# Handheld robotic bone saw for knee replacement

**Who and why**
- Surgeons cut the bone for a knee implant through cutting blocks, which take time to pin and align.
- They want a saw held in one hand that keeps its blade on the planned plane by itself. The surgeon still guides the cut within that plane.

**What it must do**
- From mid-travel, correct the hand by 8 mm up or down, 60 mm up or down at the teeth by tilting, and 20° of roll each way. Each correction counts alone.
- Follow height errors at 80 mm/s.
- Bear 10 N at the blade's tip, square to its face, with 50 N of feed.
- Make at least 14,000 cutting cycles a minute.
- Reach 85 mm past the handpiece with a cut no thicker than 3 mm.
- Free play at the teeth, up and down: 0.5 mm at most.
- Trigger: one finger, 10 N at most. Letting go stops the blade.
- Blade change without tools.

**Size and life**
- At mid-travel, at most 430 mm long, 370 mm high and 110 mm wide, with blade and strain relief.
- At most 2.3 kg without cable.
- 500 hours of cutting before overhaul.

**Works with**
- Our console, which holds drivers and controller: 48 V and 5 V, 250 W in all, through one cable of 11 to 12 mm. A pull of 100 N on it must not reach the connections.
- The room's camera, which sends an infrared pulse and locates flashing infrared lights.

**Environment and standards**
- Blood, washing, and steam at 134 °C. Whatever cannot bear steam may come off for gas sterilisation.
- IEC 60601-1, floating applied part.

**Business**
- 400 handpieces a year.
- Parts cost up to €6,000 each, and no more than €30,000 of tooling.

# The design

## What the hand leaves to the machine

The surgeon supplies feed, sweep and yaw within the plane. The machine owes height, pitch and roll.

I measure x rearward from the joint between head and barrel, and z from the barrel's axis. The teeth lie at x -180 and the pitch centre at x 62.5, so 60 mm at the teeth asks asin(60/242.5) = 14.3° of pitch.

The tip load gives 10 N × 242.5 mm = 2.4 N·m about that centre. The feed runs 21 mm above it and adds 1.05 N·m, so pitch must hold 3.5 N·m.

## Options, sized at the limits

| Choice | Option | Result |
|---|---|---|
| Steering | lift, pitch and roll drives stacked | A 12 mN·m motor needs about 290:1 for pitch; 5 arcmin of backlash is 0.35 mm at the teeth, and with 0.27 mm of the tip in its bar that passes 0.5 mm. Loses |
| | six screws | Three more motors, to control what the hand supplies. Loses on cost |
| | **three screws and a passive guide** | One motor for each motion owed |
| Screw | sliding, about 40% efficient | 30 N from 12 mN·m; up to 63 N is needed. Loses |
| | **ball, about 80%** | 60 N, 3 N short at the worst tilt |
| Cutting motion | whole blade swings | 0.047 kg × (1,675 rad/s)² × 1.6 mm = 210 N of shaking. Loses |
| | **only the toothed tip swings** | The bar stands still |
| Housings | die cast | Dies use up the tooling money, and the bores still need machining. Loses |
| | **milled from block** | No dies |

## Three screws under the saw body

Two actuators stand in front, 45 mm apart, and one 59.5 mm behind them. Each has ±10 mm of stroke.

- Pitch: asin(20/59.5) = 19.6°, or 81 mm at the teeth.
- Roll: asin(20/45) = 26°.
- Height: ±10 mm.

The rear actuator is loaded most: 10 × 212.5/59.5 = 36 N from the tip, and 50 × 21/59.5 = 18 N from the feed. That makes 53 N upright, or 54 N along the leaning leg, at mid-stroke. With the blade tilted 14° up, the feed also presses the body down by 12 N, which brings it to about 63 N. These sums leave out the saw's own weight.

Each rotor turns its 4 mm screw without gears. With 1 mm of lead, 2π × 12 mN·m × 0.8/1 mm = 60 N rated; 32 mN·m gives 160 N peak. 100 mm/s is 6,000 rpm. Two angular contact bearings, preloaded by a picked shim, carry the screw.

The actuators' feet sink into the top of the grip, which saves height.

## Feed must not bend the screws

The screws have universal joints at both ends, so alone they would let the body swing sideways. An 8 mm ball spline between them carries feed and yaw, and a cross on its top leaves pitch and roll free. At the top of travel the feed and some 20 N from the leaning legs bend it with 70 N × 36 mm = 2.5 N·m, some 58 MPa.

Each leg has four pivots in its line, with 0.005 mm of play each. Front against rear, that is 8 × 0.005 × 242.5/59.5 = 0.16 mm at the teeth. Such fits need hardened, ground pins in reamed bronze, paired by gauge. One pin serves all 24 places.

## From motor to teeth

A 26 mm motor (200 W, 16,000 rpm) lies in the barrel. An Oldham disc passes only its torque to a crank with bearings of its own. The crank pin, 3 mm off centre, swings a fork 17 mm away by atan(3/17) = 10°.

The fork's 135 N, an estimate, puts 135 × 22.5/11 = 276 N on the front crank bearing. An upright shaft moves two rods inside the blade, one pushing as the other pulls. The teeth, 19 mm from their pivot, move 3.3 mm each way.

The bar is welded from 0.61 mm skins on a 0.91 mm core, 2.13 mm in all. The teeth are 2.28 mm thick, so the bar follows them into the cut.

## Changing a blade in gloves

A spring pulls the clamp plate up with 130 N. A 10 N load at the tip tries to lever the bar off its seat with 0.96 N·m about the nose; the spring holds 130 × 22.5 mm = 2.9 N·m.

A quarter turn of the wing knob lowers the plate by 2.85 mm into a notch. The rods then clear the drive pins by 0.4 to 0.6 mm, and the blade slides off forward.

## Washing, steam and breathing

A silicone bellows covers the actuators. It pumps air as the body moves, so the grip's end has 6.3 cm² of vent film, backed by ribs and open to a brush. Steam passes the film too, so windings and sensors are potted and boards varnished.

The tracker has its own cell, which cannot bear steam, so it comes off for gas sterilisation. A screw draws two ground flats on its post into a V, which returns it to the same place.

## Pieces

| Pieces | Material | Process |
|---|---|---|
| Grip, barrel, base, rear flange and cap | aluminium 6061 | milled; bores and rooms open to a cutter |
| Motor housings and caps; carrier | aluminium 7075 | turned; milled |
| Saw head | stainless 316 | turned, then milled; hollowed to save mass |
| Crosses, nut blocks, trunnions | phosphor bronze | sawn or milled, reamed in jigs |
| Pivot pins | stainless 420 | headed, hardened, ground |
| Crank | stainless 303 | turned, milled, seats ground |
| Fork, upright shaft, clamp rod, cam | stainless 420 | turned or milled, hardened, ground |
| Blade strips | stainless 301 | laser cut, welded |
| Bellows, strain relief | silicone | moulded |
| Tracker cover | polycarbonate | milled |

Motors, ball screws, spline, bearings, seals, sockets and screws are bought.

## One cable, seven plugs

A collet grips the cable's jacket behind the rear cap, so a pull goes into the housing. A board inside carries seven latched sockets, all on its rear face, where they are mated in the open before the cap goes on.

Four leads go down through the bellows in slack loops, to the actuators and the trigger's sensors. The supply is isolated in the console, and the handpiece's metal has no earth.

## Assembly and service

1. Build the head with shaft, fork, crank and clamp; slide the motor into the barrel and push the head on.
2. Screw the carrier below. Join base, guide and front actuators to it with pivot pins, then add the rear actuator.
3. Push on bellows and grip, screw the grip from inside, and close its end.
4. Fit flange and board, mate the plugs, and close the cap.
5. Fit tracker and blade, home the actuators and store the calibration.

Each pivot pin has a thread by which it is drawn for service.

## Check against the brief

| Target | Verdict |
|---|---|
| 8 mm, 60 mm, 20° | met: 10 mm, 81 mm, 26° |
| 80 mm/s | met: 100 mm/s |
| 10 N with 50 N feed | missed with the blade tilted up: 63 N against 60 N rated, so only for short times; 54 N at mid-stroke. The rear actuator needs a motor of at least 12 × 63/60 = 12.6 mN·m, and more if the saw's weight adds to its load or the screw gives less than 80%, so both must be measured before it is chosen; a bigger housing would need more room in the grip |
| 14,000 cycles a minute | met: 16,000 |
| 85 mm reach, 3 mm cut | met: 95 mm; 2.28 mm, or 2.55 mm with the tip's play |
| 0.5 mm play | to be tested: 0.16 mm in the pivots and 0.27 mm of the tip in its bar make 0.43 mm, with little left for tolerances |
| Trigger 10 N | 8.4 N from the spring at full pull; the stem's friction is to be measured, and the spring softened if it takes more than the 1.6 N left |
| Stop on release | to be tested; no brake, so the console brakes the saw motor through its windings as the trigger is let go; how soon the teeth then stand still is to be measured |
| Tool-free blade change | met: a quarter turn of the knob, with the driver parked in the middle of its swing |
| 430 × 370 × 110 mm | met: 385 × 331 × 96 mm |
| 2.3 kg | estimated at 2.0 kg, over my own budget of 1.8 kg; to be weighed |
| 500 hours | to be tested; I estimate 700 for the roller's bearing |
| 48 V, 250 W | 48 V met; power to be tested: 200 + 3 × 8 = 224 W at the shafts leaves 26 W for the motors' losses. That asks 224/250 = 90% efficiency, too much for motors this small, so the console caps the saw motor's draw to keep the total within 250 W, at some cost in cutting power |
| 100 N cable pull, blood, washing, steam, gas for the tracker, IEC 60601-1 | to be tested |
| Camera | four infrared lights and a pulse receiver; to be tested |
| €6,000, €30,000 tooling | not costed; milled housings, one common pivot pin and stock bearings serve it, but parts and silicone moulds must be quoted for 400 a year before release |

Trade-offs, of which the first and the last stay open:
- The thin blade bends about 0.8 mm under 10 N, which the tracker cannot see. I must ask the buyer whether the planned plane allows that; if not, the bar must be thicker, and the teeth with it, within the 3 mm cut.
- The actuators have no absolute sensors and must home at each start.
- The rear motor housing passes the grip's wall by only about 0.3 mm while homing. Unless the summed tolerances leave a gap, the grip's room must be widened there.

The model that follows doesn't have the rear actuator's stronger motor. I won't release it until that motor is in, and until I have measured how soon the teeth stand still on release.

design.py (build123d, millimetres) builds the pieces and their assembly, and ends with product, the parts list, where each made piece names the folder of its shop programs. Its other words: bodies: what moves as one, the first standing still; joins: how the copies of a body hold; joints: a tree, each at 0 in the pose drawn; stops: copies that meet at the end of a range; loops: pins that close a linkage; couples: gears, screws, belts and cables; followers: pushed along until they touch; springs: their two ends; cables: drawn only; order: each copy with the way it comes from, and how far; show: about six seconds of the product at work; stands: false if it is held, hung or bolted down; pushed: stays until it is moved on; slings: cloth or cord fast to two bodies; yearly: how many are made in a year; spec: the ratings, loads, sizes and flows of such a product; drives: what moves each axis; tools: tool points with their payload. Part 1 of 4:

FILE: design.py
"""Handheld robotic sagittal saw: three screw actuators under a bellows set the elevation, pitch and roll of the saw body."""

import math

from build123d import *


# Saw frame: x rearward from the joint between head and barrel, z up from the barrel's axis. Grip frame: z up the grip, from the lower band.
AXIS_Z, RAKE, GRIP_AT = 211.8, 15, (65, 0, -73)
SAW = Pos(0, 0, AXIS_Z)
GRIP_IN_SAW = Pos(GRIP_AT) * Rot(0, -RAKE, 0)
GRIP = SAW * GRIP_IN_SAW
UP, DOWN, AFT, FORE, LEFT, RIGHT = (0, 0, 1), (0, 0, -1), (1, 0, 0), (-1, 0, 0), (0, -1, 0), (0, 1, 0)
SIDES = (-1, 1)

# Fits and standard parts
PRESS, SLIP, RUN, END_PLAY, LEAD_IN = 0.02, 0.02, 0.03, 0.1, 0.3
PITCH = {2: 0.4, 2.5: 0.45, 3: 0.5, 4: 0.7, 5: 0.8}
CORE = {2: 1.6, 2.5: 2.05, 3: 2.5, 4: 3.3, 5: 4.2}
CLEAR = {2: 2.4, 2.5: 2.9, 3: 3.4, 4: 4.5, 5: 5.5}
CAP_HEAD = {2: 3.8, 2.5: 4.5, 3: 5.5, 4: 7, 5: 8.5}  # ISO 4762
HEAD_PLAY = 0.6  # round a cap screw's head in its counterbore: more than its shank has, and 0.8 of wall is left at the flange's corners
FLAT_HEAD = 2.24  # ISO 10642 head, in diameters
PIN = 3  # ISO 2338
CLIP, CRANK_CLIP, CLIP_GROOVE = (2.3, 6, 0.6, 1.9), (3.2, 7, 0.6, 2.7), 0.7  # DIN 6799 2.3 and 3.2: groove, outside, thickness and gap
CORD, GROOVE_W, GROOVE_H = 1, 1.5, 0.8  # O-rings
BEARINGS = {"688": (8, 10.6, 16, 5), "694": (4, 6, 11, 4), "6802": (15, 17.9, 24, 5), "719/4": (4, 6, 11, 4)}  # bore, inner ring, outside, width

# Rounded outlines: front corners' x, y and radius, then the rear corners'
SKIRT = (26, 22, 22, 95, 2, 17)
MOUTH = (-23.5, 17, 22, 29.5, 2, 17)
BUTT = (-15, 6.5, 12, 14, 6.5, 12)

# Barrel
BARREL_D, BARREL_L, SADDLE_D = 38, 103.5, 39.4
SADDLE = [(0, 20), (31, 20), (43, -1), (82, -13), (82, -20), (0, -20)]
SADDLE_BEVELS = [((32.5, 20), (44.5, -1)), ((43, 2), (82, -12))]  # where its two slanted edges run out into the barrel
WEB_W, WEB_COVE = 30, 8  # the web keeps a cutter's room between barrel and skirt
RIM_TOP, RIM_Z, SKIRT_Z = -19.5, -24.2, -29
CONE_LEDGE, CONE_TOP_Z, CONE_TOP = 2, -5, (41, 10.5, 2, 62, 1, 2.5)
BOSS_FOOT, BOSS_TOP = (12, 37, 20), (28, 27, 15)  # height, length, width
TAIL_D, TAIL_L, TAIL_BORE, TAIL_SEAL_X, TAIL_ROOM = 32, 7.5, 27, 104.3, (33, 17.5)  # the room saves weight
SKIRT_WALL, KEEL_W, KEEL_END, ROOF_Z = 5.5, 14, 80, -20.2
SKIRT_ROOMS = [(ROOF_Z, SKIRT, SKIRT_WALL), (-18.5, (27.5, 20.5, 14.5, 88, 2, 11), 0), (-16, (29, 19.5, 12, 86, 2, 9.5), 0)]  # roof, outline and inset
WELL = (92.5, 20, 23, 5)  # x, length, width and corner of the well over the rear screw
HEAD_SCREW_X, HEAD_DOWEL_X, MOTOR_SCREW_X, HEAD_SCREW_Z = 13, 19, 41, -21
CARRIER_SCREWS, CARRIER_DOWELS = (26, 48, 76.5), (33, 62.5)

# Bellows and bands
BAND_W, UPPER_BAND_T, LOWER_BAND_T = 2.5, 3.42, 2.66
LIP_T, LIP_INSET = 0.8, 0.5  # each band lies between its collar's lip and the first fold, and takes the collar along as it is pushed on
COLLAR_T, SQUEEZE, SPIGOT_INSET, SPIGOT_LEAD, FOLD_WALL = 1.6, 0.05, 4, 1, 2.2
BEAD_AT, BEAD_W, BEAD_H, BEAD_RAMP, BEAD_SEAT = 1.3, 1.85, 0.5, 0.7, 0.25  # a ramped bead, squeezed 17% in its groove and 29% on its way there
FOLD_X = 50
FOLDS = [  # height at FOLD_X, tilt, outline: crest and valley in turn
    (-37, 2, (27, 21, 28, 96, 2, 21)),
    (-41.5, 4, (29, 21, 16.5, 96.5, 2, 12)),
    (-53.5, 7.5, (32, 22, 27, 96.5, 2, 20.5)),
    (-58, 9.5, (34, 20.5, 15.5, 96.5, 2, 12)),
    (-70.5, 14, (37.5, 20.5, 25, 96.5, 2, 20.5)),
]
FOLD_ROUND = 0.2
FOLD_LIFT = 0.6  # the inner skin's folds lie higher than the outer's, which evens the wall between flat and steep flanks

# Grip
GRIP_ROWS = [
    (-LIP_T, MOUTH), (-6, (-22.5, 15.5, 20, 25, 2, 16.5)), (-12, (-20.5, 13, 17.5, 19.5, 2, 16)), (-20, (-17.5, 10, 15, 13, 2.5, 15.5)),
    (-29, (-16, 7.5, 13, 7.5, 3, 15)), (-39, (-15.5, 6.5, 12.2, 4.5, 3, 15)), (-50, (-15.5, 6.5, 12, 4.3, 3, 15)), (-61, (-15.5, 6.5, 12, 6, 3, 15)),
    (-72, (-15.5, 6.5, 12, 7.6, 3.2, 15)), (-83, (-15.5, 6.5, 12, 8.9, 3.4, 15)), (-94, (-15.5, 6.5, 12, 9.7, 3.5, 15)), (-105, (-15.4, 6.5, 12, 10, 3.5, 15)),
    (-116, (-15.2, 6.5, 12, 9.7, 3.5, 15)),
]
HEEL_Z, BUTT_Z, BUTT_T, BUTT_BEVEL, GRIP_SPIGOT = -122, -133, 3.5, 0.6, 4
FLUTE_R, FLUTE = 12, [(15.6, 28, -54), (22, 27.6, -111)]  # radius and ends of the shallow flute down each rear flank
GRIP_ROOMS = [  # floor and outline of each step of the room for the actuators
    (-4, (-23.5, 17, 16, 29.5, 2, 11)), (-7, (-22.5, 15.5, 16, 26, 2, 12.2)), (-10, (-21, 14, 15.8, 21.5, 2, 13.5)), (-13.5, (-20, 12.5, 14.8, 18.5, 2, 14)),
    (-17, (-15.5, 14.5, 10, 15.8, 2.3, 13.7)), (-19, (-15.5, 12.5, 10, 14, 2.5, 13.5)), (-22.5, (-15.5, 11, 10, 11.5, 2.8, 13.2)), (-30, (-15.5, 8, 10, 7.2, 3, 13)),
    (-40, (-15.5, 6.5, 10, 4.5, 3, 13)),
]
HANDLE_ROOMS = [(-55, (-11.5, 7, 9, 4.3, 3.3, 12.6)), (-84, (-11.5, 7, 9.2, 6.8, 3.5, 12.7))]  # roof and outline
HANDLE_POCKET = (-15, 31.6, 19, -124, -60)  # x, width, length, floor and roof of an undercut that saves weight
BULKHEAD_Z, VENT_BORE = HANDLE_ROOMS[0][0], HANDLE_ROOMS[1][1]
FLOOR_Z = GRIP_ROOMS[-1][0]
BASE_SCREWS, BASE_DOWELS, BREATHER = [(-12, -11.8), (-12, 11.8), (5, 0)], [(2, -9), (2, 9)], (-11, 0, 22, 17)
BUTT_SCREWS = [(-24.1, 0), (23.1, 0)]
# The vent's film is bonded to a slotted frame and clamped on it by the butt plate, whose slots lie over the frame's and are open to a brush
VENT_T, VENT_SQUEEZE, VENT_FLANGE, VENT_SPIGOT, VENT_SEAL_Z = 0.3, 0.04, (1.2, 1.8), (1.8, 4), 1.2  # the flange's overhang and thickness, the spigot's wall and length
VENT_X, VENT_SLOT, VENT_RIB, VENT_LENGTHS = -16.6, 3, 1, (10, *[13.5] * 6, 12, 7.5)  # 6.3 cm2 pass the bellows' 35 L/min at 4 kPa

# Trigger
TRIGGER_Z, TRIGGER_STROKE, STEM_D = -19.5, 5, 8
PAD_BLEND, BEZEL_H = 2.5, 2  # a ball mill leaves the blend
PAD_X, PAD, PLATE, PLATE_T = -44, (30, -5.5, -35.5, 6, 11), (25.5, -8, -32.5, 4, 9), 2.66  # width, top, bottom, upper and lower corners
PLATE_SCREWS = [(side * 9.3, -12) for side in SIDES]
SHOE, SHOE_T, SHOE_DIP = (14, 10.5, -12, 2, 6), 4.5, 1.8
STEM_END, CUP_D, CUP_L, STEM_BORE_X, CROSS_PIN = -37.5, 5.4, 5, -26.5, (2, 12)
MAGNET, FLUSH_D, FLUSH_PORTS = (4, 3), 3, (-40, -32.5)  # the ports under the pad wash and drain the stem's bore
GRIP_BOARD_X, GRIP_BOARD_Z, GRIP_BOARD, GRIP_BOARD_SCREWS, GRIP_LEAD = -19.5, -26, (21, 22, 1.6), [(side * 7.5, -7.5) for side in SIDES], (8.5, 1.5)

# Pivots: hardened, ground pins, pressed into line-reamed lugs until their shoulders meet the bronze block in which their journals turn
PIVOT_GAP, PIVOT_LEAD, LEG_PIVOT, GUIDE_PIVOT = 0.4, 0.15, 3.5, 6
PIVOT_PLAY = 0.005  # H6/g5, pins and blocks paired by gauge: the legs' pivots leave 0.16 at the teeth, which the tracker sees
PIVOTS = {LEG_PIVOT: (2.5, 2, 3, 3), GUIDE_PIVOT: (4, 3.5, 4, 4.5)}  # lug's hole: journal's diameter and length, lug's thickness and radius
PULLER = {LEG_PIVOT: (2, 1.8), GUIDE_PIVOT: (3, 2.5)}  # thread and depth by which a pin is drawn for service
LUG_T, LUG_R = PIVOTS[LEG_PIVOT][2:]
FORK_T, FORK_R = PIVOTS[GUIDE_PIVOT][2:]

# Actuators, from the lower pivot up the screw
FRONT_X, FRONT_Y, REAR_X, GUIDE_X, JOINT_Z = 32.5, 22.5, 92, 62.5, -42
LEG_L, STROKE, LEAN, LEAN_OUT, REAR_LEAN = 47.5, 10, 13, 9, 11
SCREW_D, LEAD, BALL_NUT, STOP_GAP, STOP_D, SCREW_TIP = 4, 1, (8, 10), 0.3, 6, (3.2, 1.7)
FOOT_CROSS, CROSS_R = (7, 7, 6), 1
CAN_D, CAN_FOOT, CAN_HEEL, CAN_TOP, CAN_THREAD, CAN_PITCH, CAN_THREAD_Z = 21.5, 4.4, (16, 8.8), 27.6, 20, 0.5, 24.2
LOWER_BEARING_Z, STATOR_Z, STATOR_L, HALL_T, UPPER_BEARING_Z, BEARING_SHIM = 5.2, 9.4, 13, 0.8, 23.4, (9.2, 0.2)
STATOR_D, STATOR_BORE, ROTOR_D, ROTOR_Z, ROTOR_L, SPACER_D, HALL_BORE, LEAD_NOTCH = 19, 11.4, 10.8, 9.6, 13.4, 5.6, 13.4, 2.5
CAP_T, CAP_RELIEF, CAP_THREAD_Z, CAP_BOSS_D, CAP_HOLES = 0.8, 0.9, 24.9, 13, 16
NUT_BLOCK, NUT_LIP = (9.6, 13.4, 6), (6.5, 0.8)  # the stop clip sinks through the lip onto the steel nut
TRUNNION, TRUNNION_WALL = (19.2, NUT_BLOCK[1] + 2 * (PIVOT_GAP + LUG_T), 6), 2.7
NUT_TOP = NUT_BLOCK[2] / 2 - NUT_LIP[1]
NUTS = [Vector(FRONT_X, side * FRONT_Y, JOINT_Z) for side in SIDES] + [Vector(REAR_X, 0, JOINT_Z)]
TILTS = [Rot(0, -LEAN, 0) * Rot(-side * LEAN_OUT, 0, 0) for side in SIDES] + [Rot(0, REAR_LEAN, 0) * Rot(0, 0, 90)]  # the rear leg stands crosswise, so that a key reaches its pivots
LEGS = [Pos(nut) * tilt * Pos(0, 0, -LEG_L) for nut, tilt in zip(NUTS, TILTS)]
LUG_AXES = [Vector(AFT), Vector(AFT), Vector(RIGHT)]
NUT_AXES = [(nut - leg.position).cross(axis).normalized() for nut, leg, axis in zip(NUTS, LEGS, LUG_AXES)]
NUT_PLACES = [Plane(nut, x_dir=across.cross(nut - leg.position), z_dir=nut - leg.position).location for nut, leg, across in zip(NUTS, LEGS, NUT_AXES)]
TRUNNIONS = [Plane(nut, x_dir=axis, z_dir=axis.cross(across)).location for nut, axis, across in zip(NUTS, LUG_AXES, NUT_AXES)]

# Guide, base and carrier
GUIDE_D, GUIDE_BORE, GUIDE_L, SPLINE_NUT, KEYWAY = 8, 3, 73, (15, 37), (2.5, 8.5, 1.5)
CROSS, FORK_CROTCH, FORK_FOOT, FORK_HUB_L = (12, 12, 8), -7.4, -15, 12
SLEEVE_L, SLEEVE_TOP, RIB_W = 19, -68, 12
COLUMN_W, BASE_R, FOOT = 20, 2.5, (9, 29.6, 7)  # back, width and height of the base's foot
CARRIER_T, SPINE_W, BAY_Y, BAY_R, LEAD_COMB = 3.5, 18, 10.4, 3.3, (70, 2.1, (73, 77))  # the comb's front, and the width and places of its slots for the leads
LUG_BEVEL, BEVEL_ANGLE = 1, 30  # the trunnions' lugs clear the motor caps at full roll, with all three nuts on their stops
FLARE_L, FLARE_R, FLARE_DEPTH = 16, 2, 2  # each bay flares upward, where the stop clip turns as its screw leans
SLEEVE_END = SLEEVE_TOP - SPLINE_NUT[1]
KEY_Z = (SLEEVE_TOP + SLEEVE_END) / 2

# Head
HEAD_D, NECK_L, SEAT_Z, SEAT_W, DECK_Z, DECK_END = 36.5, 9, -20, 25, 16, -30
RAIL_W, RAIL_Z, RAIL_R, RAIL_COVE = 32, -17, 2.3, 2.5  # the round bead down each side, and the cove over it
CLAMP_X, COLUMN_R, CHEEK = -62, 12.5, 21.5
NOSE_X, NOSE_W, NOSE_TOP, NOSE_R, NOSE_PAD, DIVOT = -84.5, 14, -2.5, 2.5, 1.2, (2.5, -15)
NOSE_COVE, NOSE_STEP = 4, (-77.5, 9, 1.2)  # front, width and top of the step on the nose
PLUG_X, PLUG_D, PLUG_L = -18, 8, 3.5
HOLLOW_X, HOLLOW_D, HOLLOW_TOP, HOLLOW_PLUG = -43, 20, 13, (21, 0.2, 2.5)  # a bore that saves weight, and its plug: diameter, setback and length
HOLLOW_BELLY = (28, 18)  # width and height to which it is undercut
SPIGOT_D, SPIGOT_L, SPIGOT_SEAL_X, HEAD_KEY = 30, 23.5, 2.5, 1.8  # with the depth of the dowel's slot
CHAMBER_D, CHAMBER_X, FORK_SLOT = 25, -12.5, (21.4, 13, 5)  # the fork swings in a window with round corners
CHAMBER_MOUTH, CHAMBER_RECESS = (22, 3), (32, -9.5, -2)  # a shoulder for the crank's bearings, and a recess that saves weight
SHAFT_X, SHAFT_D, BEARING_Z, SHIM_T, WAVE_T, SNAP_RING, SEAL_T = -22, 8, 5, 0.3, 0.5, (16.8, 1), 3
DRIVER_D, DRIVER_TOP, DRIVER_T = 18, -15.5, 4.3
WEDGE_W, WEDGE_H, WEDGE_ANGLE, WEDGE_DRAW, WEDGE_POCKET = 6.6, 2.1, 30, 0.3, (10, 1.6)  # the screw draws the driver onto the shaft's wedge, which bears 2.3 N m without play
DRIVE_PIN_D, DRIVE_PIN_SHANK, DRIVE_PIN_L, DRIVE_PIN_POINT = 3, 2.5, 1.75, (0.6, 1.4)  # the points draw the rods' eyes home from 1.2 away
CRANK, CRANK_X, CRANK_SHOULDER, PIN_END, ROLLER_D = 3, -5, 5.4, -8.7, 13.4  # the roller's ball bearing takes the fork's thrust
HUB_D, HUB_FLAT, FORK_SCREW_X, FORK_DOWEL = 14, 2, 6.5, (2, 6, 4.5)  # the fork is screwed and dowelled to a flat on the shaft's hub, and lifts at 6.6 N m
FINGER_T, FORK_H, FORK_BACK, FORK_THROAT, FORK_SPREAD, FORK_TIP = 2.2, 9, (10.5, 6.7), (10, 2.8), (13.3, 14.2), 20.3
FORK_FLARE, ROLLER_PLAY = (2, 1), 0.1  # the flare leads the roller in; it rolls on one finger and clears the other
WEIGHT_D, WEIGHT_L, WEIGHT_FLAT, ECCENTRIC_BORE, ECCENTRIC_L = 21, 3.5, 5.8, 12, 21.5
JOURNAL_X, JOURNAL_SPACER, CRANK_RING = 4, (17.5, 6), (25.2, 1.2)  # the crank runs in two bearings of its own, preloaded against a ring in a DIN 472 24 groove
COUPLING, COUPLING_TONGUE, COUPLING_SLOT, COUPLING_FLOAT = (14.6, 3.5), 3, 2.5, 0.4  # an Oldham disc passes torque alone, and its float takes up the motor's length
MOTOR_D, MOTOR_L, MOTOR_SHAFT, MOTOR_TANG = 26, 55, 6, 2.5
COUPLING_X = ECCENTRIC_L + END_PLAY
MOTOR_X = COUPLING_X + COUPLING[1] + COUPLING_FLOAT  # the motor stands on the barrel's step, 2 clear of the head
COVER_X, COVER_W, COVER_Z, COVER_STEP, COVER_FLOOR = -38, 30, -26, (-27, -23.5), 1
COVER_SCREWS = [(-12.2, side * 9.5) for side in SIDES]

# Blade clamp
KNOB_Z, KNOB_H, KNOB_HUB, KNOB_TIP, KNOB_FRONT, KNOB_REAR, KNOB_BLEND = 16.4, 13, 9.5, 3.5, 18, 28, 22
CLAMP_PLATE, CLAMP_RIB = (-83, -39, 23, 2), (11, 1.6)  # front, back, width, thickness
ROD_D, ROD_FLATS, ROD_KEY, ROD_COLLAR, ROD_TOP = 6, 5, 1.2, (14.9, 0.1, 1.2), 7
LOCATOR_SHANK, LOCATOR_HEAD, LOCATOR_TOP, LOCATOR_SEAL_Z, STRIP_GAP, PLUG_BOSS = 5, 9, -12, -14.5, 0.2, (11.5, -11.5)  # its head strips the blade off the pins as the clamp opens
SPRING_BORE, SPRING_FLOOR, SPRING_SEAT, GLAND_THREAD, GLAND_FLANGE, GLAND_Z = 15, -17.2, (6.2, 14.5, 0.3), 16, (18, 1), 8.5
GLAND_LEAD, GLAND_LEAD_ANGLE = 0.8, 20  # the lead-in for the gland's O-ring, to ISO 3601-2; the ring seats below it
GLAND_SEAT_Z, GLAND_SEAL_BORE = DECK_Z - GLAND_FLANGE[1], GLAND_THREAD + 0.2
GLAND_SEAL_Z = GLAND_SEAT_Z - GLAND_LEAD - GROOVE_W
CAM_D, CAM_CUP, CAM_Z, CAM_LIFT, CAM_SWEEP, CAM_NOTCH, CAM_STEM, CAM_TOP, CAM_PIN_L = 14.6, 10.6, 1.5, 3.5, 75, (2, 0.25), 8, 26, 14
CAM_WASHER, CAM_FLOAT, CAM_SEAL_Z = (8.2, 14.5, 0.5), 0.2, 11  # the cam floats under its thrust washer, so that the spring always bears on the blade
KNOB_SCREW_Z, KNOB_SEAT = 22, (4.2, 1)
CAM_RAMP = math.atan(CAM_LIFT / math.radians(CAM_SWEEP) / (CAM_CUP / 2))
CAM_PIN_Z = CAM_Z + CAM_LIFT - PIN / 2 / math.cos(CAM_RAMP) - SLIP
# A sprung cone in the nose centres the bar in a square hole and pushes it forward, which keeps the rods' eyes from rattling; its stroke of 1.2 each way follows the bar for 0.45
PLUNGER_X, PLUNGER_D, PLUNGER_CONE, PLUNGER_TAPER, PLUNGER_OUT, PLUNGER_LIFT, PLUNGER_RELIEF = -78.5, 5, 4.3, 15, 1.2, 1.4, 4.2
PLUNGER_BUSH, PLUNGER_COLLAR, PLUNGER_BORE, PLUNGER_ROOF, PLUNGER_SEAL_Z = (7.5, 5.4), (6.6, -13.4, 0.7), 6.8, -2.9, -18.3

# Blade
BAR_FRONT, BAR_REAR, BAR_NOSE_W, BAR_W, BAR_TAPER, BAR_R = -170.5, -28, 20, 24, -120, 6
SKIN_T, CORE_T, ROD_T, TONGUE_T, CROWN_T = 0.61, 0.91, 0.76, 0.8, 2.28
SKIN_BREAK = 0.2  # on the rim and the windows of the bar's outer faces
TIP_X, TEETH_R, TEETH, TOOTH_STEP, TOOTH_H, CROWN_R, TIP_HOLE = -161, 19, 6, 13, 2.6, 12, (14, 2)
WINDOW_X, WINDOW, DOT = -138, (11, 4.6), (-128.5, 9.6, 1.2)
TICK_X, TICK_STEP, TICKS, TICK_L, TICK = -122, 6, 7, (3, 7), (0.2, 0.3)
TOOTH_BEVEL = 60  # ground to the upper and the lower face in turn
ROD_Y, ROD_W, ROD_EYE, EYE_BLEND, LASER_PLAY = 6.5, 3, 6, 3, 0.1  # round, reamed eyes at both ends, so that one rod pushes as the other pulls
STUD_D, STUD_EYE, LAP_T, LAP_L, LAP_ROOM, TIP_HUB = 2.4, 5.2, 0.38, 3.5, 5.6, 6.5  # each front eye is lapped over an ear of the tip, on a stud
SLACK, SQUARE_HOLE = 0.3, 5.2  # a blade goes in SLACK too far, so that the drive pins place it
SQUARE_X = PLUNGER_X + (SQUARE_HOLE - PLUNGER_CONE) / math.sqrt(2)
RAIL_FRONT = -164
SPINE_FRONT, RAIL_RELIEF, CORE_GAP, PIVOT_D, PIVOT_END = -156, (9.3, -158, -155), 0.4, 3, 2
CORE_Z = SEAT_Z - SKIN_T - CORE_T / 2
BAR_Z = SEAT_Z - 2 * SKIN_T - CORE_T

# Rear cap and cable
FLANGE_X, FRAME_X, CAP_X, CAP_END, CAP_W, CAP_R, FLANGE_RING, FRAME_SCREW_PITCH, FLANGE_SCREW_X = 105, 112, 117, 136.5, 46, 6, 42, 37, 108.5
CAP_BORE, CAP_PLAY, CAP_STEP, CAP_FLOOR, CAP_NECK, CAP_SEAL_X, FRAME_SCREW_SEAT = 42, 0.12, (40, 132), 134.5, 140, 117.6, 108
CAP_SCREW_AT, CAP_SCREW_SEAT = (14.2, 19.3), 133  # the cap goes on last, over the mated plugs, and is screwed from behind
FLANGE_ROOM, FLANGE_LUG, BOARD_X, BOARD_D, BOARD_T = 38, 2.5, 120.2, 41, 1.6
BOARD_SCREWS, BOARD_NOTCH = [(side * x, y) for x, y in ((16.3, -7.2), (11.8, 13.3)) for side in SIDES], (9, 15.2)  # the leads lie in open notches above and below
COLLAR_D, KNURL_D, KNURL_X, COLLAR_END, RELIEF_D, RELIEF_TAPER, RELIEF_END, RELIEF_TIP, CABLE_D = 21, 23, 154, 170, 19, 192, 205, 14, 11.5
COLLAR_THREAD, COLLAR_BORE, COLLAR_RECESS, NUT_THREAD, GLAND_END = 18, 14.5, (19, 142, 151), 20, 164.5
COLLET, GLAND_BORE, NUT_SHOULDER = (153, 158, 160), 17, (14.6, 167)  # the nut drives the collet into its cone through the relief's bead, which seals on jacket and bore
RELIEF_BORE, RELIEF_SQUEEZE = 11, 0.2
COLLAR_SEAL_D = COLLAR_THREAD + 0.2 - 2 * GROOVE_H
FRAME_SCREWS = [(a * FRAME_SCREW_PITCH / 2, b * FRAME_SCREW_PITCH / 2) for a in SIDES for b in SIDES]
CAP_SCREWS = [(a * CAP_SCREW_AT[0], b * CAP_SCREW_AT[1]) for a in SIDES for b in SIDES]
SOCKETS = {  # place on the connection board's rear face, number of ways and turn
    "saw": ((0, 11.7), 20, 0), "power": ((0, 3.9), 16, 0), "signal": ((0, -3.9), 26, 0), "grip": ((-5.7, -11.7), 6, 0),
    "left": ((-14.6, 4), 12, 90), "right": ((14.6, 4), 12, -90), "rear": ((6.9, -11.7), 12, 180),
}
SOCKET_PITCH, SOCKET_ENDS, SOCKET_W, SOCKET_H, LATCH_SLOT = 1.25, 3.95, 4.9, 7, (1.9, 1)  # Harwin Gecko G125-MVX..05L1X, with its latches and its plug

# Tracker: x rearward, y up and z toward the camera, from the middle of its back plate's face
POST_X, POST_D, POST_FOOT, POST_SCREW_X, POST_SCREW_Z = 14, 9, (24, 11, 2.5), 8.5, 41.5
POST_COLLAR = (10, 34.5, 36.5)
POST_TOP, POST_PILOT, POST_SPIGOT = 48, (6, 4), 8
POST_FLAT, VEE_ROOM, VEE_CORNERS = 3.5, 4.3, (1.6, 2.3)  # the cross screw draws the post's two ground flats into a square V in the tracker
TRACKER_AT = (21, -9, 80.5)
TRACKER = SAW * Pos(TRACKER_AT) * Rot(90, 0, 0)
DISC_R, ARM_W, ARMS = 21, 14.5, [(47, 43), (133.5, 43.5), (228, 44.5), (311.5, 36.5)]  # angle and radius of each marker
SHELL_T, BACK_T, MARKER_D, LIGHT_L, LIGHT_H = 7, 3, 7, 15, 3.5
LEG = [(-14, -44), (1.5, -44), (7, -20), (7, -5), (-8, -5), (-14, -30)]
CROSS_SPACER, LEG_FRONT_HOLE = (5.3, 8.5, 3), (6.8, 1)
LEG_T, LEG_SEAT_X, TUBE_D, TUBE_Z, CELL_CAP_D, CELL_CAP_Z, FLUTES = 12, 2, 26, -22.5, 24, -33.5, 12
SHELL_WALL, SHELL_ROOF, TRACKER_BOARD_T, TRACKER_SCREW_R, TRACKER_SCREW_SEAT = 2, 2.5, 1, 26, -1.2
RECEIVER_AT, RECEIVER_ROOM = (0, 14), (9, 1.3)  # the roof is thinned over the receiver
CELL, CELL_BORE, CELL_THREAD, CELL_THREAD_L, CELL_FLOOR = (15.6, 27), 16, 20, 7, -32  # IEC CR15H270 (CR2)
MARKERS = [(r * math.cos(math.radians(a)), r * math.sin(math.radians(a))) for a, r in ARMS]
TRACKER_SCREWS = [(TRACKER_SCREW_R * math.cos(math.radians(a)), TRACKER_SCREW_R * math.sin(math.radians(a))) for a, _ in ARMS]

# Springs: wire, outside, active coils, free and fitted length
CLAMP_SPRING = (2, 14.4, 3.5, 23.2, ROD_COLLAR[1] - SPRING_FLOOR - SPRING_SEAT[2])  # 130 N shut and 200 N open, for 1.5 N m on a dry cam
PLUNGER_SPRING = (1, 6.5, 5, 13.2, PLUNGER_ROOF - sum(PLUNGER_COLLAR[1:]))  # 36 N, which the cone turns into some 30 N on each rod
TRIGGER_SPRING = (0.6, 7, 5, 15.7, STEM_BORE_X - STEM_END)  # 4 N at rest, 8.4 N pulled
CELL_SPRING = (0.6, 9, 3, 10, -CELL[1] - CELL_FLOOR)


# Outlines and features


def facing(at, way):
    """A place whose z points the given way."""
    return Plane(at, z_dir=way).location


def outline(sizes, inset=0, z=0):
    """Four round corners joined by tangents, symmetric about the centre plane."""
    xf, yf, rf, xr, yr, rr = sizes
    rf, rr = rf - inset, rr - inset
    side = math.atan2(yf - yr, xr - xf) + math.asin((rf - rr) / math.hypot(xr - xf, yf - yr))
    arc = lambda x, y, r, a, b, s: [Vector(x + r * math.sin(t), s * (y + r * math.cos(t)), z) for t in (a, (a + b) / 2, b)]
    arcs = [arc(xf, yf, rf, -math.pi / 2, side, -1), arc(xr, yr, rr, side, math.pi / 2, -1), arc(xr, yr, rr, math.pi / 2, side, 1), arc(xf, yf, rf, side, -math.pi / 2, 1)]
    return Face(Wire([e for a, b in zip(arcs, arcs[1:] + arcs[:1]) for e in (Edge.make_three_point_arc(*a), Edge.make_line(a[2], b[0]))]))


def shield(width, top, bottom, upper, lower, play=0):
    """A rectangle with small upper and large lower corners."""
    with BuildSketch() as face:
        with Locations((0, (top + bottom) / 2)):
            Rectangle(width + 2 * play, top - bottom + 2 * play)
        fillet(face.vertices().group_by(Axis.Y)[0], lower + play)
        fillet(face.vertices().group_by(Axis.Y)[-1], upper + play)
    return face.sketch


def half_section(points):
    """A turned section from (diameter, height) pairs."""
    return Face(Wire.make_polygon([(d / 2, 0, z) for d, z in points]))


def turned(points, place=Location(), mode=Mode.ADD):
    """Revolves a section about the z of a place."""
    revolve(place * half_section(points), Axis.Z.located(place), mode=mode)


def hole(places, way, *steps, lead=0, point=False):
    """Stepped holes of (diameter, depth), with a lead-in chamfer and, if blind, the drill's point."""
    points, top = [(0, 0), (steps[0][0] + 2 * lead, 0)][: 2 if lead else 1], lead
    for d, depth in steps:
        points, top = points + [(d, top), (d, depth)], depth
    for at in places:
        turned(points + [(0, top + 0.3 * d * point)], facing(at, way), Mode.SUBTRACT)


def tapped(places, way, d, depth):
    """Blind tapped holes, drilled three pitches deeper."""
    hole(places, way, (d, depth), (CORE[d], depth + 3 * PITCH[d]), point=True)


def reamed(places, way, d, depth):
    """Blind reamed holes, with the drilled end beyond."""
    hole(places, way, (d, depth), (round(d - 0.2, 1), depth + 0.6), lead=LEAD_IN, point=True)


def countersunk(places, way, d, depth):
    """Clearance holes for countersunk screws."""
    hole(places, way, (CLEAR[d], depth), lead=(FLAT_HEAD * d - CLEAR[d]) / 2)


def seal_groove(d, z, play=SLIP):
    """The four corners of an O-ring groove in a spigot, for its section."""
    return [(d - play, z), (d - 2 * GROOVE_H, z), (d - 2 * GROOVE_H, z + GROOVE_W), (d - play, z + GROOVE_W)]


def rim_at(builder, axis, value):
    """The outer edges of the flat faces there."""
    faces = builder.faces().filter_by(axis).filter_by_position(axis, value - 1e-4, value + 1e-4)
    return [e for face in faces for e in face.outer_wire().edges()]


def boot_spigot(sizes, shoulder, end):
    """The seat of one of the bellows' collars, with a lead-in and a shallow groove for its bead."""
    way = math.copysign(1, end - shoulder)
    with BuildPart() as spigot:
        extrude(outline(sizes, SPIGOT_INSET, shoulder), abs(end - shoulder), dir=(0, 0, way))
        chamfer(rim_at(spigot, Axis.Z, end), SPIGOT_LEAD)
        groove_z = shoulder + way * BEAD_AT
        extrude(outline(sizes, z=groove_z) - outline(sizes, SPIGOT_INSET + BEAD_SEAT, groove_z), BEAD_W, dir=(0, 0, way), mode=Mode.SUBTRACT)
    return spigot.part


ALONG_X = Location(Plane.YZ)


# Grip


def make_grip():
    with BuildPart() as grip:
        loft([outline(sizes, z=z) for z, sizes in GRIP_ROWS])
        face_x = PAD_X - BEZEL_H
        extrude(Plane.YZ.offset(GRIP_ROOMS[-1][1][0]) * shield(*PAD), face_x - 5 - GRIP_ROOMS[-1][1][0])
        fillet(grip.edges(Select.NEW), PAD_BLEND)
        with Locations((face_x, 0, 0)):
            Box(-PAD_X, -2 * PAD_X, -PAD_X, align=(Align.MAX, Align.CENTER, Align.MAX), mode=Mode.SUBTRACT)
        fillet([edge for edge in rim_at(grip, Axis.X, face_x) if edge.center().Z < TRIGGER_Z], 1)
        extrude(Plane.YZ.offset(PAD_X) * shield(*PLATE, play=0.25), -BEZEL_H, mode=Mode.SUBTRACT)
        loft([outline(GRIP_ROWS[-1][1], z=GRIP_ROWS[-1][0]), outline(BUTT, z=HEEL_Z), outline(BUTT, z=BUTT_Z)], ruled=True)
        chamfer(rim_at(grip, Axis.Z, BUTT_Z), BUTT_BEVEL)
        for side in SIDES:
            start, end = (Vector(x, side * y, z) for x, y, z in FLUTE)
            with BuildSketch(Plane.XZ, mode=Mode.PRIVATE) as flute:
                SlotCenterPoint((0, (end - start).length / 2), (0, 0), 2 * FLUTE_R)
                split(bisect_by=Plane.YZ)
            revolve(facing(start, end - start) * flute.sketch, Axis(start, end - start), mode=Mode.SUBTRACT)
        add(boot_spigot(MOUTH, -LIP_T, GRIP_SPIGOT))
        for floor, sizes in GRIP_ROOMS:
            extrude(outline(sizes, z=floor), GRIP_SPIGOT - floor, mode=Mode.SUBTRACT)
        for roof, sizes in HANDLE_ROOMS:
            extrude(outline(sizes, z=BUTT_Z), roof - BUTT_Z, mode=Mode.SUBTRACT)
        chamfer(grip.faces().sort_by(Axis.Z)[0].inner_wires()[0].edges(), LEAD_IN)
        pocket_x, width, length, floor, roof = HANDLE_POCKET
        with BuildSketch(Plane.XY.offset(floor)):
            with Locations((pocket_x, 0)):
                SlotOverall(width, length, rotation=90)
        extrude(amount=roof - floor, mode=Mode.SUBTRACT)
        tapped([(x, y, BUTT_Z) for x, y in BUTT_SCREWS], UP, 2, 5.5)
        hole([(x, y, FLOOR_Z) for x, y in BASE_SCREWS], DOWN, (CLEAR[3], FLOOR_Z - BULKHEAD_Z))
        with BuildSketch(Plane.XY.offset(BULKHEAD_Z)):
            with Locations(BREATHER[:2]):
                SlotOverall(*BREATHER[2:])
        extrude(amount=FLOOR_Z - BULKHEAD_Z, mode=Mode.SUBTRACT)
        hole([(x, y, FLOOR_Z) for x, y in BASE_DOWELS], DOWN, (PIN + SLIP, FLOOR_Z - BULKHEAD_Z))
        hole([(PAD_X, 0, TRIGGER_Z)], AFT, (STEM_D + 0.2, STEM_BORE_X - PAD_X), lead=LEAD_IN)
        with BuildSketch(Plane.YZ.offset(PAD_X)):
            with Locations((0, TRIGGER_Z)):
                SlotOverall(CROSS_PIN[1] + 2.6, CROSS_PIN[0] + 0.5)
        extrude(amount=TRIGGER_STROKE + CROSS_PIN[0] + 0.5, mode=Mode.SUBTRACT)
        tapped([(PAD_X, y, z) for y, z in PLATE_SCREWS], AFT, 2, 4.5)
        hole([(x, 0, TRIGGER_Z) for x in FLUSH_PORTS], DOWN, (FLUSH_D, TRIGGER_Z - PAD[2]))
    return grip.part


VENT_SLOTS = [((VENT_X + k * (VENT_SLOT + VENT_RIB), side * (VENT_RIB + length) / 2), length) for k, length in enumerate(VENT_LENGTHS) for side in SIDES]  # middle and length


def vent_slots():
    """Two rows of slots, on both sides of a middle rib."""
    with BuildSketch() as slots:
        for middle, length in VENT_SLOTS:
            with Locations(middle):
                SlotOverall(length, VENT_SLOT, rotation=90)
    return slots.sketch


VENT_DEPTH = VENT_FLANGE[1] + VENT_T - VENT_SQUEEZE


def make_butt_plate():
    with BuildPart() as plate:
        extrude(outline(BUTT, z=-BUTT_T), BUTT_T)
        chamfer(rim_at(plate, Axis.Z, -BUTT_T), 0.5)
        extrude(outline(VENT_BORE, -VENT_FLANGE[0] - END_PLAY), VENT_DEPTH, dir=DOWN, mode=Mode.SUBTRACT)
        extrude(vent_slots(), -BUTT_T, mode=Mode.SUBTRACT)
        countersunk([(x, y, -BUTT_T) for x, y in BUTT_SCREWS], UP, 2, BUTT_T)
    return plate.part


def make_vent_frame():
    """Its flange lies on the grip's end, and its spigot seals in the bore."""
    (overhang, thickness), (wall, length) = VENT_FLANGE, VENT_SPIGOT
    with BuildPart() as frame:
        extrude(outline(VENT_BORE, END_PLAY / 2), length)
        chamfer(rim_at(frame, Axis.Z, length), 0.5)
        extrude(outline(VENT_BORE, z=VENT_SEAL_Z) - outline(VENT_BORE, GROOVE_H, VENT_SEAL_Z), GROOVE_W, dir=UP, mode=Mode.SUBTRACT)
        extrude(outline(VENT_BORE, wall), length, mode=Mode.SUBTRACT)
        extrude(outline(VENT_BORE, -overhang), thickness, dir=DOWN)
        extrude(vent_slots(), -thickness, mode=Mode.SUBTRACT)
    return frame.part


def make_trigger_plate():
    with BuildPart() as plate:
        extrude(shield(*PLATE), PLATE_T)
        hole([(0, TRIGGER_Z, PLATE_T)], DOWN, (STEM_D, PLATE_T), lead=LEAD_IN)
        countersunk([(x, y, PLATE_T) for x, y in PLATE_SCREWS], DOWN, 2, PLATE_T)
    return plate.part


SHOE_X = PAD_X - PLATE_T - TRIGGER_STROKE
STEM_L, CROSS_PIN_AT = STEM_END - SHOE_X, PAD_X + CROSS_PIN[0] / 2 - SHOE_X


def make_trigger():
    """The stem runs along -z from the back of the shoe."""
    width, top, bottom = SHOE[:3]
    with BuildPart() as trigger:
        extrude(shield(*SHOE), SHOE_T)
        with BuildSketch(Plane.YZ):
            with BuildLine():
                ThreePointArc((bottom - 1, SHOE_T), ((top + bottom) / 2, SHOE_T - SHOE_DIP), (top + 1, SHOE_T))
                Line((top + 1, SHOE_T), (bottom - 1, SHOE_T))
            make_face()
        extrude(amount=width, both=True, mode=Mode.SUBTRACT)
        fillet(trigger.faces().sort_by(Axis.Z)[-1].edges(), 1)
        stem, end = STEM_D - 2 * RUN, -STEM_L - CUP_L
        turned([(0, 0), (stem, 0), (stem, LEAD_IN - STEM_L), (stem - 2 * LEAD_IN, -STEM_L), (CUP_D, -STEM_L), (CUP_D, end), (0, end)])
        hole([(0, 0, end)], UP, (MAGNET[0] + 0.1, MAGNET[1]))
        hole([(STEM_D / 2, 0, -CROSS_PIN_AT)], FORE, (CROSS_PIN[0] - PRESS, STEM_D))
    return trigger.part


def make_grip_board():
    with BuildPart() as board:
        with BuildSketch():
            RectangleRounded(*GRIP_BOARD[:2], 1.5)
            with Locations(*GRIP_BOARD_SCREWS):
                Circle(1.1, mode=Mode.SUBTRACT)
        extrude(amount=GRIP_BOARD[2])
    return board.part


# Bellows


def band(sizes, thickness):
    with BuildPart() as ring:
        extrude(outline(sizes), thickness)
        extrude(outline(sizes, BAND_W), thickness, mode=Mode.SUBTRACT)
    return ring.part


def make_upper_band():
    return band(SKIRT, UPPER_BAND_T)


def make_lower_band():
    return band(MOUTH, LOWER_BAND_T)


def bellows_body(inside=False):
    """The room within the bellows' outer or inner skin: straight flanks, round crests and valleys, a collar at each end."""
    collar, wall = BAND_W - SQUEEZE + COLLAR_T * inside, FOLD_WALL * inside
    row = lambda x, z, tilt, s, inset: (x, z, tilt, s[0], s[1], s[2] - inset, s[3], s[4], s[5] - inset)
    upper = lambda depth, inset: row(FOLD_X, RIM_Z - depth, 0, (SKIRT[0] - FOLD_X, *SKIRT[1:3], SKIRT[3] - FOLD_X, *SKIRT[4:]), inset)
    shift = FOLD_X - GRIP_AT[0]
    origin = lambda depth: (GRIP_IN_SAW * Pos(shift, 0, depth - LIP_T)).position
    lower = lambda depth, inset: row(origin(depth).X, origin(depth).Z, RAKE, (MOUTH[0] - shift, *MOUTH[1:3], MOUTH[3] - shift, *MOUTH[4:]), inset)
    folds = [row(FOLD_X, z + FOLD_LIFT * inside, tilt, (s[0] - FOLD_X, *s[1:3], s[3] - FOLD_X, *s[4:]), wall) for z, tilt, s in FOLDS]
    bead = [(0, collar), (BEAD_AT, collar), (BEAD_AT + BEAD_RAMP, collar + BEAD_H), (BEAD_AT + BEAD_W - BEAD_RAMP, collar + BEAD_H), (BEAD_AT + BEAD_W, collar)]
    lip = [(0, LIP_INSET), (LIP_T, LIP_INSET), (LIP_T, collar)]
    cuff = lambda place, band_t: [place(*step) for step in [*(bead if inside else lip), (LIP_T + band_t + inside, collar)]]
    top, bottom = cuff(upper, UPPER_BAND_T), cuff(lower, LOWER_BAND_T)[::-1]
    mix = lambda a, b, t: tuple(p + (q - p) * t for p, q in zip(a, b))
    runs, last = [[a, b] for a, b in zip(top, top[1:])], top[-1]
    for before, fold, after in zip([top[-1], *folds], folds, [*folds[1:], bottom[0]]):
        start, end = mix(fold, before, FOLD_ROUND), mix(fold, after, FOLD_ROUND)
        runs, last = runs + [[last, start], [start, mix(fold, mix(start, end, 0.5), 0.5), end]], end
    runs += [[a, b] for a, b in zip([last, *bottom], bottom)]
    face = lambda r: Pos(r[0], 0, r[1]) * Rot(0, -r[2], 0) * outline(r[3:])
    skin = [f for run in runs for f in Shell.make_loft([face(r).outer_wire() for r in run], ruled=len(run) == 2).faces()]
    return Solid(Shell([face(top[0]), *skin, face(bottom[-1])])).fix()


def make_bellows():
    with BuildPart() as bellows:
        add(bellows_body())
        add(bellows_body(inside=True), mode=Mode.SUBTRACT)
    return bellows.part


# Pivots


def journal_hole(d, length, axis):
    """Reamed through a block, for the journals of two pivot pins."""
    hole([Vector(axis) * -length / 2], axis, (PIVOTS[d][0], length))


def pin_flank(d):
    """Journal, shoulder and body of a pivot pin, from the face of its block."""
    journal, length, lug, _ = PIVOTS[d]
    journal, body = journal - PIVOT_PLAY, d + PRESS
    return [(journal - 2 * LEAD_IN, -length), (journal, LEAD_IN - length), (journal, PIVOT_PLAY), (body - 2 * PIVOT_LEAD, PIVOT_PLAY), (body, PIVOT_GAP), (body, PIVOT_GAP + lug)]


def shouldered_pin(d):
    flank = pin_flank(d)
    with BuildPart() as pin:
        turned([(0, flank[0][1]), *flank, (0, flank[-1][1])])
        tapped([(0, 0, flank[-1][1])], DOWN, *PULLER[d])
    return pin.part


def make_pivot_pin():
    return shouldered_pin(LEG_PIVOT)


def make_guide_pivot():
    return shouldered_pin(GUIDE_PIVOT)


def cross_block(sizes, d):
    length, width, height = sizes
    with BuildPart() as cross:
        with BuildSketch():
            RectangleRounded(length, width, CROSS_R)
        extrude(amount=height / 2, both=True)
        journal_hole(d, length, AFT)
        journal_hole(d, width, RIGHT)
    return cross.part


def make_foot_cross():
    return cross_block(FOOT_CROSS, LEG_PIVOT)


def make_guide_cross():
    return cross_block(CROSS, GUIDE_PIVOT)


# Actuators

FOOT_GAP = FOOT_CROSS[0] + 2 * PIVOT_GAP
FOOT_W = FOOT_GAP + 2 * LUG_T
HALL_Z = STATOR_Z + STATOR_L
SPACER_Z = LOWER_BEARING_Z + BEARINGS["719/4"][3]
THREAD_TOP = LEG_L + STROKE + NUT_TOP + STOP_GAP
STOP_Z = LEG_L - STROKE + NUT_TOP - BALL_NUT[1] - STOP_GAP


def make_motor_housing():
    seat, core, (heel, heel_z) = BEARINGS["719/4"][2], CAN_THREAD - CAN_PITCH, CAN_HEEL
    with BuildPart() as can:
        turned([(FOOT_GAP - 0.3, CAN_FOOT), (heel, CAN_FOOT), (CAN_D, heel_z), (CAN_D, CAN_TOP), (CAN_THREAD, CAN_TOP), (CAN_THREAD, CAN_THREAD_Z), (core, CAN_THREAD_Z), (core, CAN_THREAD_Z - 1),
                (STATOR_D + RUN, CAN_THREAD_Z - 1.5), (STATOR_D + RUN, STATOR_Z), (seat + 2 * LEAD_IN, STATOR_Z), (seat, STATOR_Z - LEAD_IN), (seat, LOWER_BEARING_Z), (FOOT_GAP - 0.3, LOWER_BEARING_Z)])
        for side in SIDES:
            with BuildSketch(Plane.XZ.offset(side * FOOT_GAP / 2)):
                Circle(LUG_R)
                Rectangle(2 * LUG_R, CAN_FOOT, align=(Align.CENTER, Align.MIN))
                Circle(LEG_PIVOT / 2, mode=Mode.SUBTRACT)
            extrude(amount=side * LUG_T)
        with BuildSketch(Plane.YZ):
            SlotCenterPoint((0, CAN_TOP), (0, HALL_Z + LEAD_NOTCH / 2), LEAD_NOTCH)
        extrude(amount=CAN_D, mode=Mode.SUBTRACT)  # the lead, with its plug on, is laid in from above
    return can.part


def make_motor_cap():
    """It seats on the housing's rim, and leaves a ring of room for the wires round its boss."""
    seat, end, top, neck = BEARINGS["719/4"][2], UPPER_BEARING_Z + 0.2, CAN_TOP + CAP_T, CAN_THREAD - 2 * CAN_PITCH
    with BuildPart() as cap:
        turned([(BEARING_SHIM[0], top), (CAN_D, top), (CAN_D, CAN_TOP), (neck, CAN_TOP), (neck, CAN_TOP - CAP_RELIEF), (CAN_THREAD, CAN_TOP - CAP_RELIEF), (CAN_THREAD, CAP_THREAD_Z + LEAD_IN),
                (CAN_THREAD - 2 * LEAD_IN, CAP_THREAD_Z), (CAP_BOSS_D, CAP_THREAD_Z), (CAP_BOSS_D, end), (seat + 2 * LEAD_IN, end), (seat, end + LEAD_IN), (seat, CAN_TOP), (BEARING_SHIM[0], CAN_TOP)])
        hole([(side * CAP_HOLES / 2, 0, top) for side in SIDES], DOWN, (1.5, 2), point=True)  # for a pin spanner
    return cap.part


def make_rotor_spacer():
    """Carries the magnet, and the thrust from one inner ring to the other."""
    with BuildPart() as spacer:
        turned([(0, SPACER_Z), (SPACER_D, SPACER_Z), (SPACER_D, UPPER_BEARING_Z), (0, UPPER_BEARING_Z)])
        hole([(0, 0, UPPER_BEARING_Z)], DOWN, (SCREW_D - PRESS, UPPER_BEARING_Z - SPACER_Z), lead=LEAD_IN)
    return spacer.part


def make_nut_block():
    length, width, height = NUT_BLOCK
    with BuildPart() as block:
        with BuildSketch():
            RectangleRounded(length, width, 3)
        extrude(amount=height / 2, both=True)
        hole([(0, 0, -height / 2)], UP, (BALL_NUT[0] + RUN, height - NUT_LIP[1]), (NUT_LIP[0], height), lead=LEAD_IN)
        journal_hole(LEG_PIVOT, width, RIGHT)
    return block.part


def make_trunnion():
    length, width, height = TRUNNION
    with BuildPart() as ring:
        with BuildSketch():
            RectangleRounded(length, width, 4)
            RectangleRounded(length - 2 * TRUNNION_WALL, width - 2 * LUG_T, 1.7, mode=Mode.SUBTRACT)
        extrude(amount=height / 2, both=True)
        journal_hole(LEG_PIVOT, length, AFT)
        hole([(0, -width / 2, 0)], RIGHT, (LEG_PIVOT, width))
    return ring.part


# Guide, base and carrier

FORK_GAP = CROSS[1] + 2 * PIVOT_GAP
FORK_W = FORK_GAP + 2 * FORK_T
GUIDE_PIN_Z = (FORK_CROTCH + FORK_FOOT) / 2

def make_guide_fork():
    with BuildPart() as fork:
        with BuildSketch(Plane.XZ):
            Circle(FORK_R)
            Rectangle(2 * FORK_R, -FORK_FOOT, align=(Align.CENTER, Align.MAX))
        extrude(amount=FORK_W / 2, both=True)
        turned([(0, FORK_FOOT), (FORK_HUB_L, FORK_FOOT), (FORK_HUB_L, FORK_CROTCH), (0, FORK_CROTCH)])
        with Locations((0, 0, FORK_CROTCH)):
            Box(FORK_W, FORK_GAP, FORK_W, align=(Align.CENTER, Align.CENTER, Align.MIN), mode=Mode.SUBTRACT)
        hole([(0, -FORK_W / 2, 0)], RIGHT, (GUIDE_PIVOT, FORK_W))
        hole([(0, 0, FORK_FOOT)], UP, (GUIDE_D - PRESS, FORK_CROTCH - FORK_FOOT), lead=LEAD_IN)
        hole([(0, -FORK_W / 2, GUIDE_PIN_Z)], RIGHT, (PIN - PRESS, FORK_W), lead=LEAD_IN)
    return fork.part


FRONT_PIVOT, REAR_PIVOT = LEGS[1].position, LEGS[2].position
BEAM = Pos(FRONT_PIVOT.X, 0, FRONT_PIVOT.Z) * Rot(0, -LEAN, 0)
BEAM_AFT = (BEAM * Pos(AFT)).position - BEAM.position
ON_BASE = lambda x, y, z: (GRIP_IN_SAW * Pos(x, y, z)).position
GRIP_UP, GRIP_AFT = (Vector(ON_BASE(*way)) - Vector(GRIP_AT) for way in (UP, AFT))


def make_base():
    """A column for the ball spline, between the front legs' forked beam, the rear leg's fork and a foot."""
    front, back, (foot_back, foot_w, foot_t) = GUIDE_X - SLEEVE_L / 2, GUIDE_X + SLEEVE_L / 2, FOOT
    side_view = lambda point: (point.X, point.Z)
    sole = lambda x, z=0: side_view(ON_BASE(x, 0, FLOOR_Z + z))
    knee = (back, sole(0, foot_t)[1] + (back - sole(0, foot_t)[0]) * math.tan(math.radians(RAKE)))
    brow = side_view((BEAM * Pos(FOOT_W / 2, 0, LUG_R)).position)
    neck = (front, brow[1] + (front - brow[0]) * math.tan(math.radians(LEAN)))
    chin = (BEAM * Pos(0, 0, -LUG_R)).position
    throat = side_view(Plane(chin, z_dir=Plane(BEAM).z_dir).intersect(Axis(ON_BASE(GRIP_BOARD_X, 0, 0), GRIP_UP)))
    at = lambda sketch, x, *heights: sketch.vertices().filter_by(lambda v: abs(v.X - x) < 1e-4 and any(abs(v.Y - z) < 1e-4 for z in heights))
    with BuildPart() as base:
        with BuildSketch(Plane.XZ) as column:
            Polygon(sole(GRIP_BOARD_X), sole(foot_back - 3), sole(foot_back - 3, foot_t), knee, (back, SLEEVE_TOP), (front, SLEEVE_TOP), neck, brow, side_view(chin), throat, align=None)
            fillet(at(column, *knee) + at(column, *neck) + at(column, *throat), BASE_R)
        extrude(amount=COLUMN_W / 2, both=True)
        with BuildSketch(Plane(BEAM * Location(Plane.YZ))):
            SlotCenterToCenter(2 * FRONT_PIVOT.Y, 2 * LUG_R)
        extrude(amount=FOOT_W / 2, both=True)
        with BuildSketch(Plane(BEAM)):
            with Locations(*[(0, side * (RIB_W / 2 + FRONT_PIVOT.Y)) for side in SIDES]):
                Rectangle(FOOT_GAP, 2 * FRONT_PIVOT.Y)
        extrude(amount=LUG_R + 1, both=True, mode=Mode.SUBTRACT)
        with BuildSketch(Plane.XZ) as fork:
            with Locations(side_view(REAR_PIVOT)):
                Circle(LUG_R)
                Rectangle(REAR_PIVOT.X - GUIDE_X, 2 * LUG_R, align=(Align.MAX, Align.CENTER))
            with Locations((back, REAR_PIVOT.Z)):
                Rectangle(1, 4 * LUG_R, align=(Align.MAX, Align.CENTER))
            fillet(at(fork, back, *(REAR_PIVOT.Z + side * LUG_R for side in SIDES)), BASE_R)
        extrude(amount=FOOT_W / 2, both=True)
        with Locations((back, 0, REAR_PIVOT.Z)):
            Box(2 * FOOT_W, FOOT_GAP, FOOT_W, align=(Align.MIN, Align.CENTER, Align.CENTER), mode=Mode.SUBTRACT)
        with BuildSketch(Plane(GRIP_IN_SAW).offset(FLOOR_Z)):
            with Locations((GRIP_BOARD_X, 0)):
                RectangleRounded(foot_back - GRIP_BOARD_X, foot_w, 3, align=(Align.MIN, Align.CENTER))
        extrude(amount=foot_t)
        hole([(GUIDE_X, 0, SLEEVE_TOP)], DOWN, (SPLINE_NUT[0] + SLIP, SPLINE_NUT[1]), (GUIDE_D + 1, GUIDE_L - STROKE), lead=0.5)
        hole([(GUIDE_X, -COLUMN_W / 2, KEY_Z)], RIGHT, (KEYWAY[0], COLUMN_W / 2))
        hole([(leg * Pos(-FOOT_W / 2, 0, 0)).position for leg in LEGS[:2]], BEAM_AFT, (LEG_PIVOT, FOOT_W))
        hole([(REAR_PIVOT.X, -FOOT_W / 2, REAR_PIVOT.Z)], RIGHT, (LEG_PIVOT, FOOT_W))
        hole([ON_BASE(x, y, FLOOR_Z) for x, y in BASE_SCREWS], GRIP_UP, (3, foot_t))
        reamed([ON_BASE(x, y, FLOOR_Z) for x, y in BASE_DOWELS], GRIP_UP, PIN - PRESS, 4)
        tapped([ON_BASE(GRIP_BOARD_X, y, GRIP_BOARD_Z + z) for y, z in GRIP_BOARD_SCREWS], GRIP_AFT, 2, 4)
    return base.part


CARRIER_Z = SKIRT_Z - CARRIER_T
LUG_GAP = TRUNNION[0] + 2 * PIVOT_GAP


def carrier_lug(d):
    """From its inner face, with x up into the carrier's plate. A trunnion's lug is bevelled round its outer face."""
    thickness, radius = PIVOTS[d][2:]
    bevel = LUG_BEVEL if d == LEG_PIVOT else 0
    with BuildPart() as lug:
        with BuildSketch():
            Circle(radius)
            Rectangle(CARRIER_Z + bevel - JOINT_Z, 2 * radius, align=(Align.MIN, Align.CENTER))
        extrude(amount=thickness - bevel)
        if bevel:
            extrude(lug.faces().sort_by(Axis.Z)[-1], bevel, taper=BEVEL_ANGLE)
        hole([(0, 0, 0)], UP, (d, thickness))
    return lug.part


def flare_feet():
    """Where the flares of the three bays begin."""
    with BuildSketch(Plane.XY.offset(SKIRT_Z - FLARE_DEPTH)) as feet:
        with Locations(*[Plane((nut.X, nut.Y, 0), x_dir=axis).location for nut, axis in zip(NUTS, LUG_AXES)]):
            RectangleRounded(LUG_GAP, FLARE_L, FLARE_R)
    return feet.sketch


def make_carrier():
    """A spine with a bay for each screw, and a pair of lugs for each trunnion and the guide."""
    across, (comb_x, slot_w, slots) = LUG_GAP + 2 * LUG_T, LEAD_COMB
    pairs = [(nut, axis, LUG_GAP, LEG_PIVOT) for nut, axis in zip(NUTS, LUG_AXES)] + [(Vector(GUIDE_X, 0, JOINT_Z), Vector(AFT), FORK_GAP, GUIDE_PIVOT)]
    with BuildPart() as carrier:
        with BuildSketch(Plane.XY.offset(CARRIER_Z)) as plan:
            with Locations((FRONT_X, 0)):
                Rectangle(across, 2 * (FRONT_Y + LUG_R))
                Rectangle(REAR_X - FRONT_X, SPINE_W, align=(Align.MIN, Align.CENTER))
            with Locations((comb_x, 0)):
                Rectangle(REAR_X + LUG_R - comb_x, across, align=(Align.MIN, Align.CENTER))
            fillet(plan.vertices().filter_by(lambda v: abs(abs(v.Y) - SPINE_W / 2) < 1e-4), BAY_R)
            with Locations((REAR_X + LUG_GAP / 2, 0)):
                RectangleRounded(2 * LUG_GAP, LUG_GAP, BAY_R, mode=Mode.SUBTRACT)
            with Locations(*[(FRONT_X, side * (BAY_Y + FRONT_Y)) for side in SIDES]):
                RectangleRounded(LUG_GAP, 2 * FRONT_Y, BAY_R, mode=Mode.SUBTRACT)
            with Locations(*[(x, side * across / 2) for x in slots for side in SIDES]):
                SlotCenterToCenter(2 * slot_w, slot_w, rotation=90, mode=Mode.SUBTRACT)
        extrude(amount=CARRIER_T)
        chamfer(rim_at(carrier, Axis.Z, SKIRT_Z), 0.6)
        extrude(flare_feet(), FLARE_DEPTH, taper=-BEVEL_ANGLE, mode=Mode.SUBTRACT)
        for at, axis, gap, d in pairs:
            add([Plane(at + axis * side * gap / 2, x_dir=UP, z_dir=axis * side) * carrier_lug(d) for side in SIDES])
        hole([(x, 0, CARRIER_Z) for x in CARRIER_SCREWS], UP, (CLEAR[3], CARRIER_T))
        hole([(x, 0, SKIRT_Z) for x in CARRIER_DOWELS], DOWN, (PIN + SLIP, CARRIER_T), lead=LEAD_IN)
    return carrier.part


# Saw body

BOSS_Z = BOSS_TOP[0]


def round_on_web(d):
    """The barrel's round, which flows into a web where it stands on the skirt."""
    front, width = SKIRT[0] - SKIRT[2], WEB_W + d - SADDLE_D
    with BuildPart() as body:
        turned([(0, 0), (d - 1, 0), (d, 0.5), (d, BARREL_L), (0, BARREL_L)], ALONG_X)
        with BuildSketch(Plane.YZ.offset(front)) as section:
            Circle(d / 2 - 0.05)
            Rectangle(width, 1 - RIM_TOP, align=(Align.CENTER, Align.MAX))
            fillet(section.vertices().filter_by(lambda v: abs(abs(v.X) - width / 2) < 1e-4 and v.Y > RIM_TOP), WEB_COVE)
        extrude(amount=BARREL_L - front)
    return body.part


def slant(d, start, end):
    """The oval in which a round is cut along a line of the side view."""
    (x0, z0), (x1, z1) = start, end
    along = Vector(x1 - x0, 0, z1 - z0).normalized()
    return Face(Wire(Edge.make_ellipse(d / 2 / abs(along.Z), d / 2, Plane((x0 - z0 * along.X / along.Z, 0, 0), x_dir=along, z_dir=along.cross(Vector(RIGHT))))))
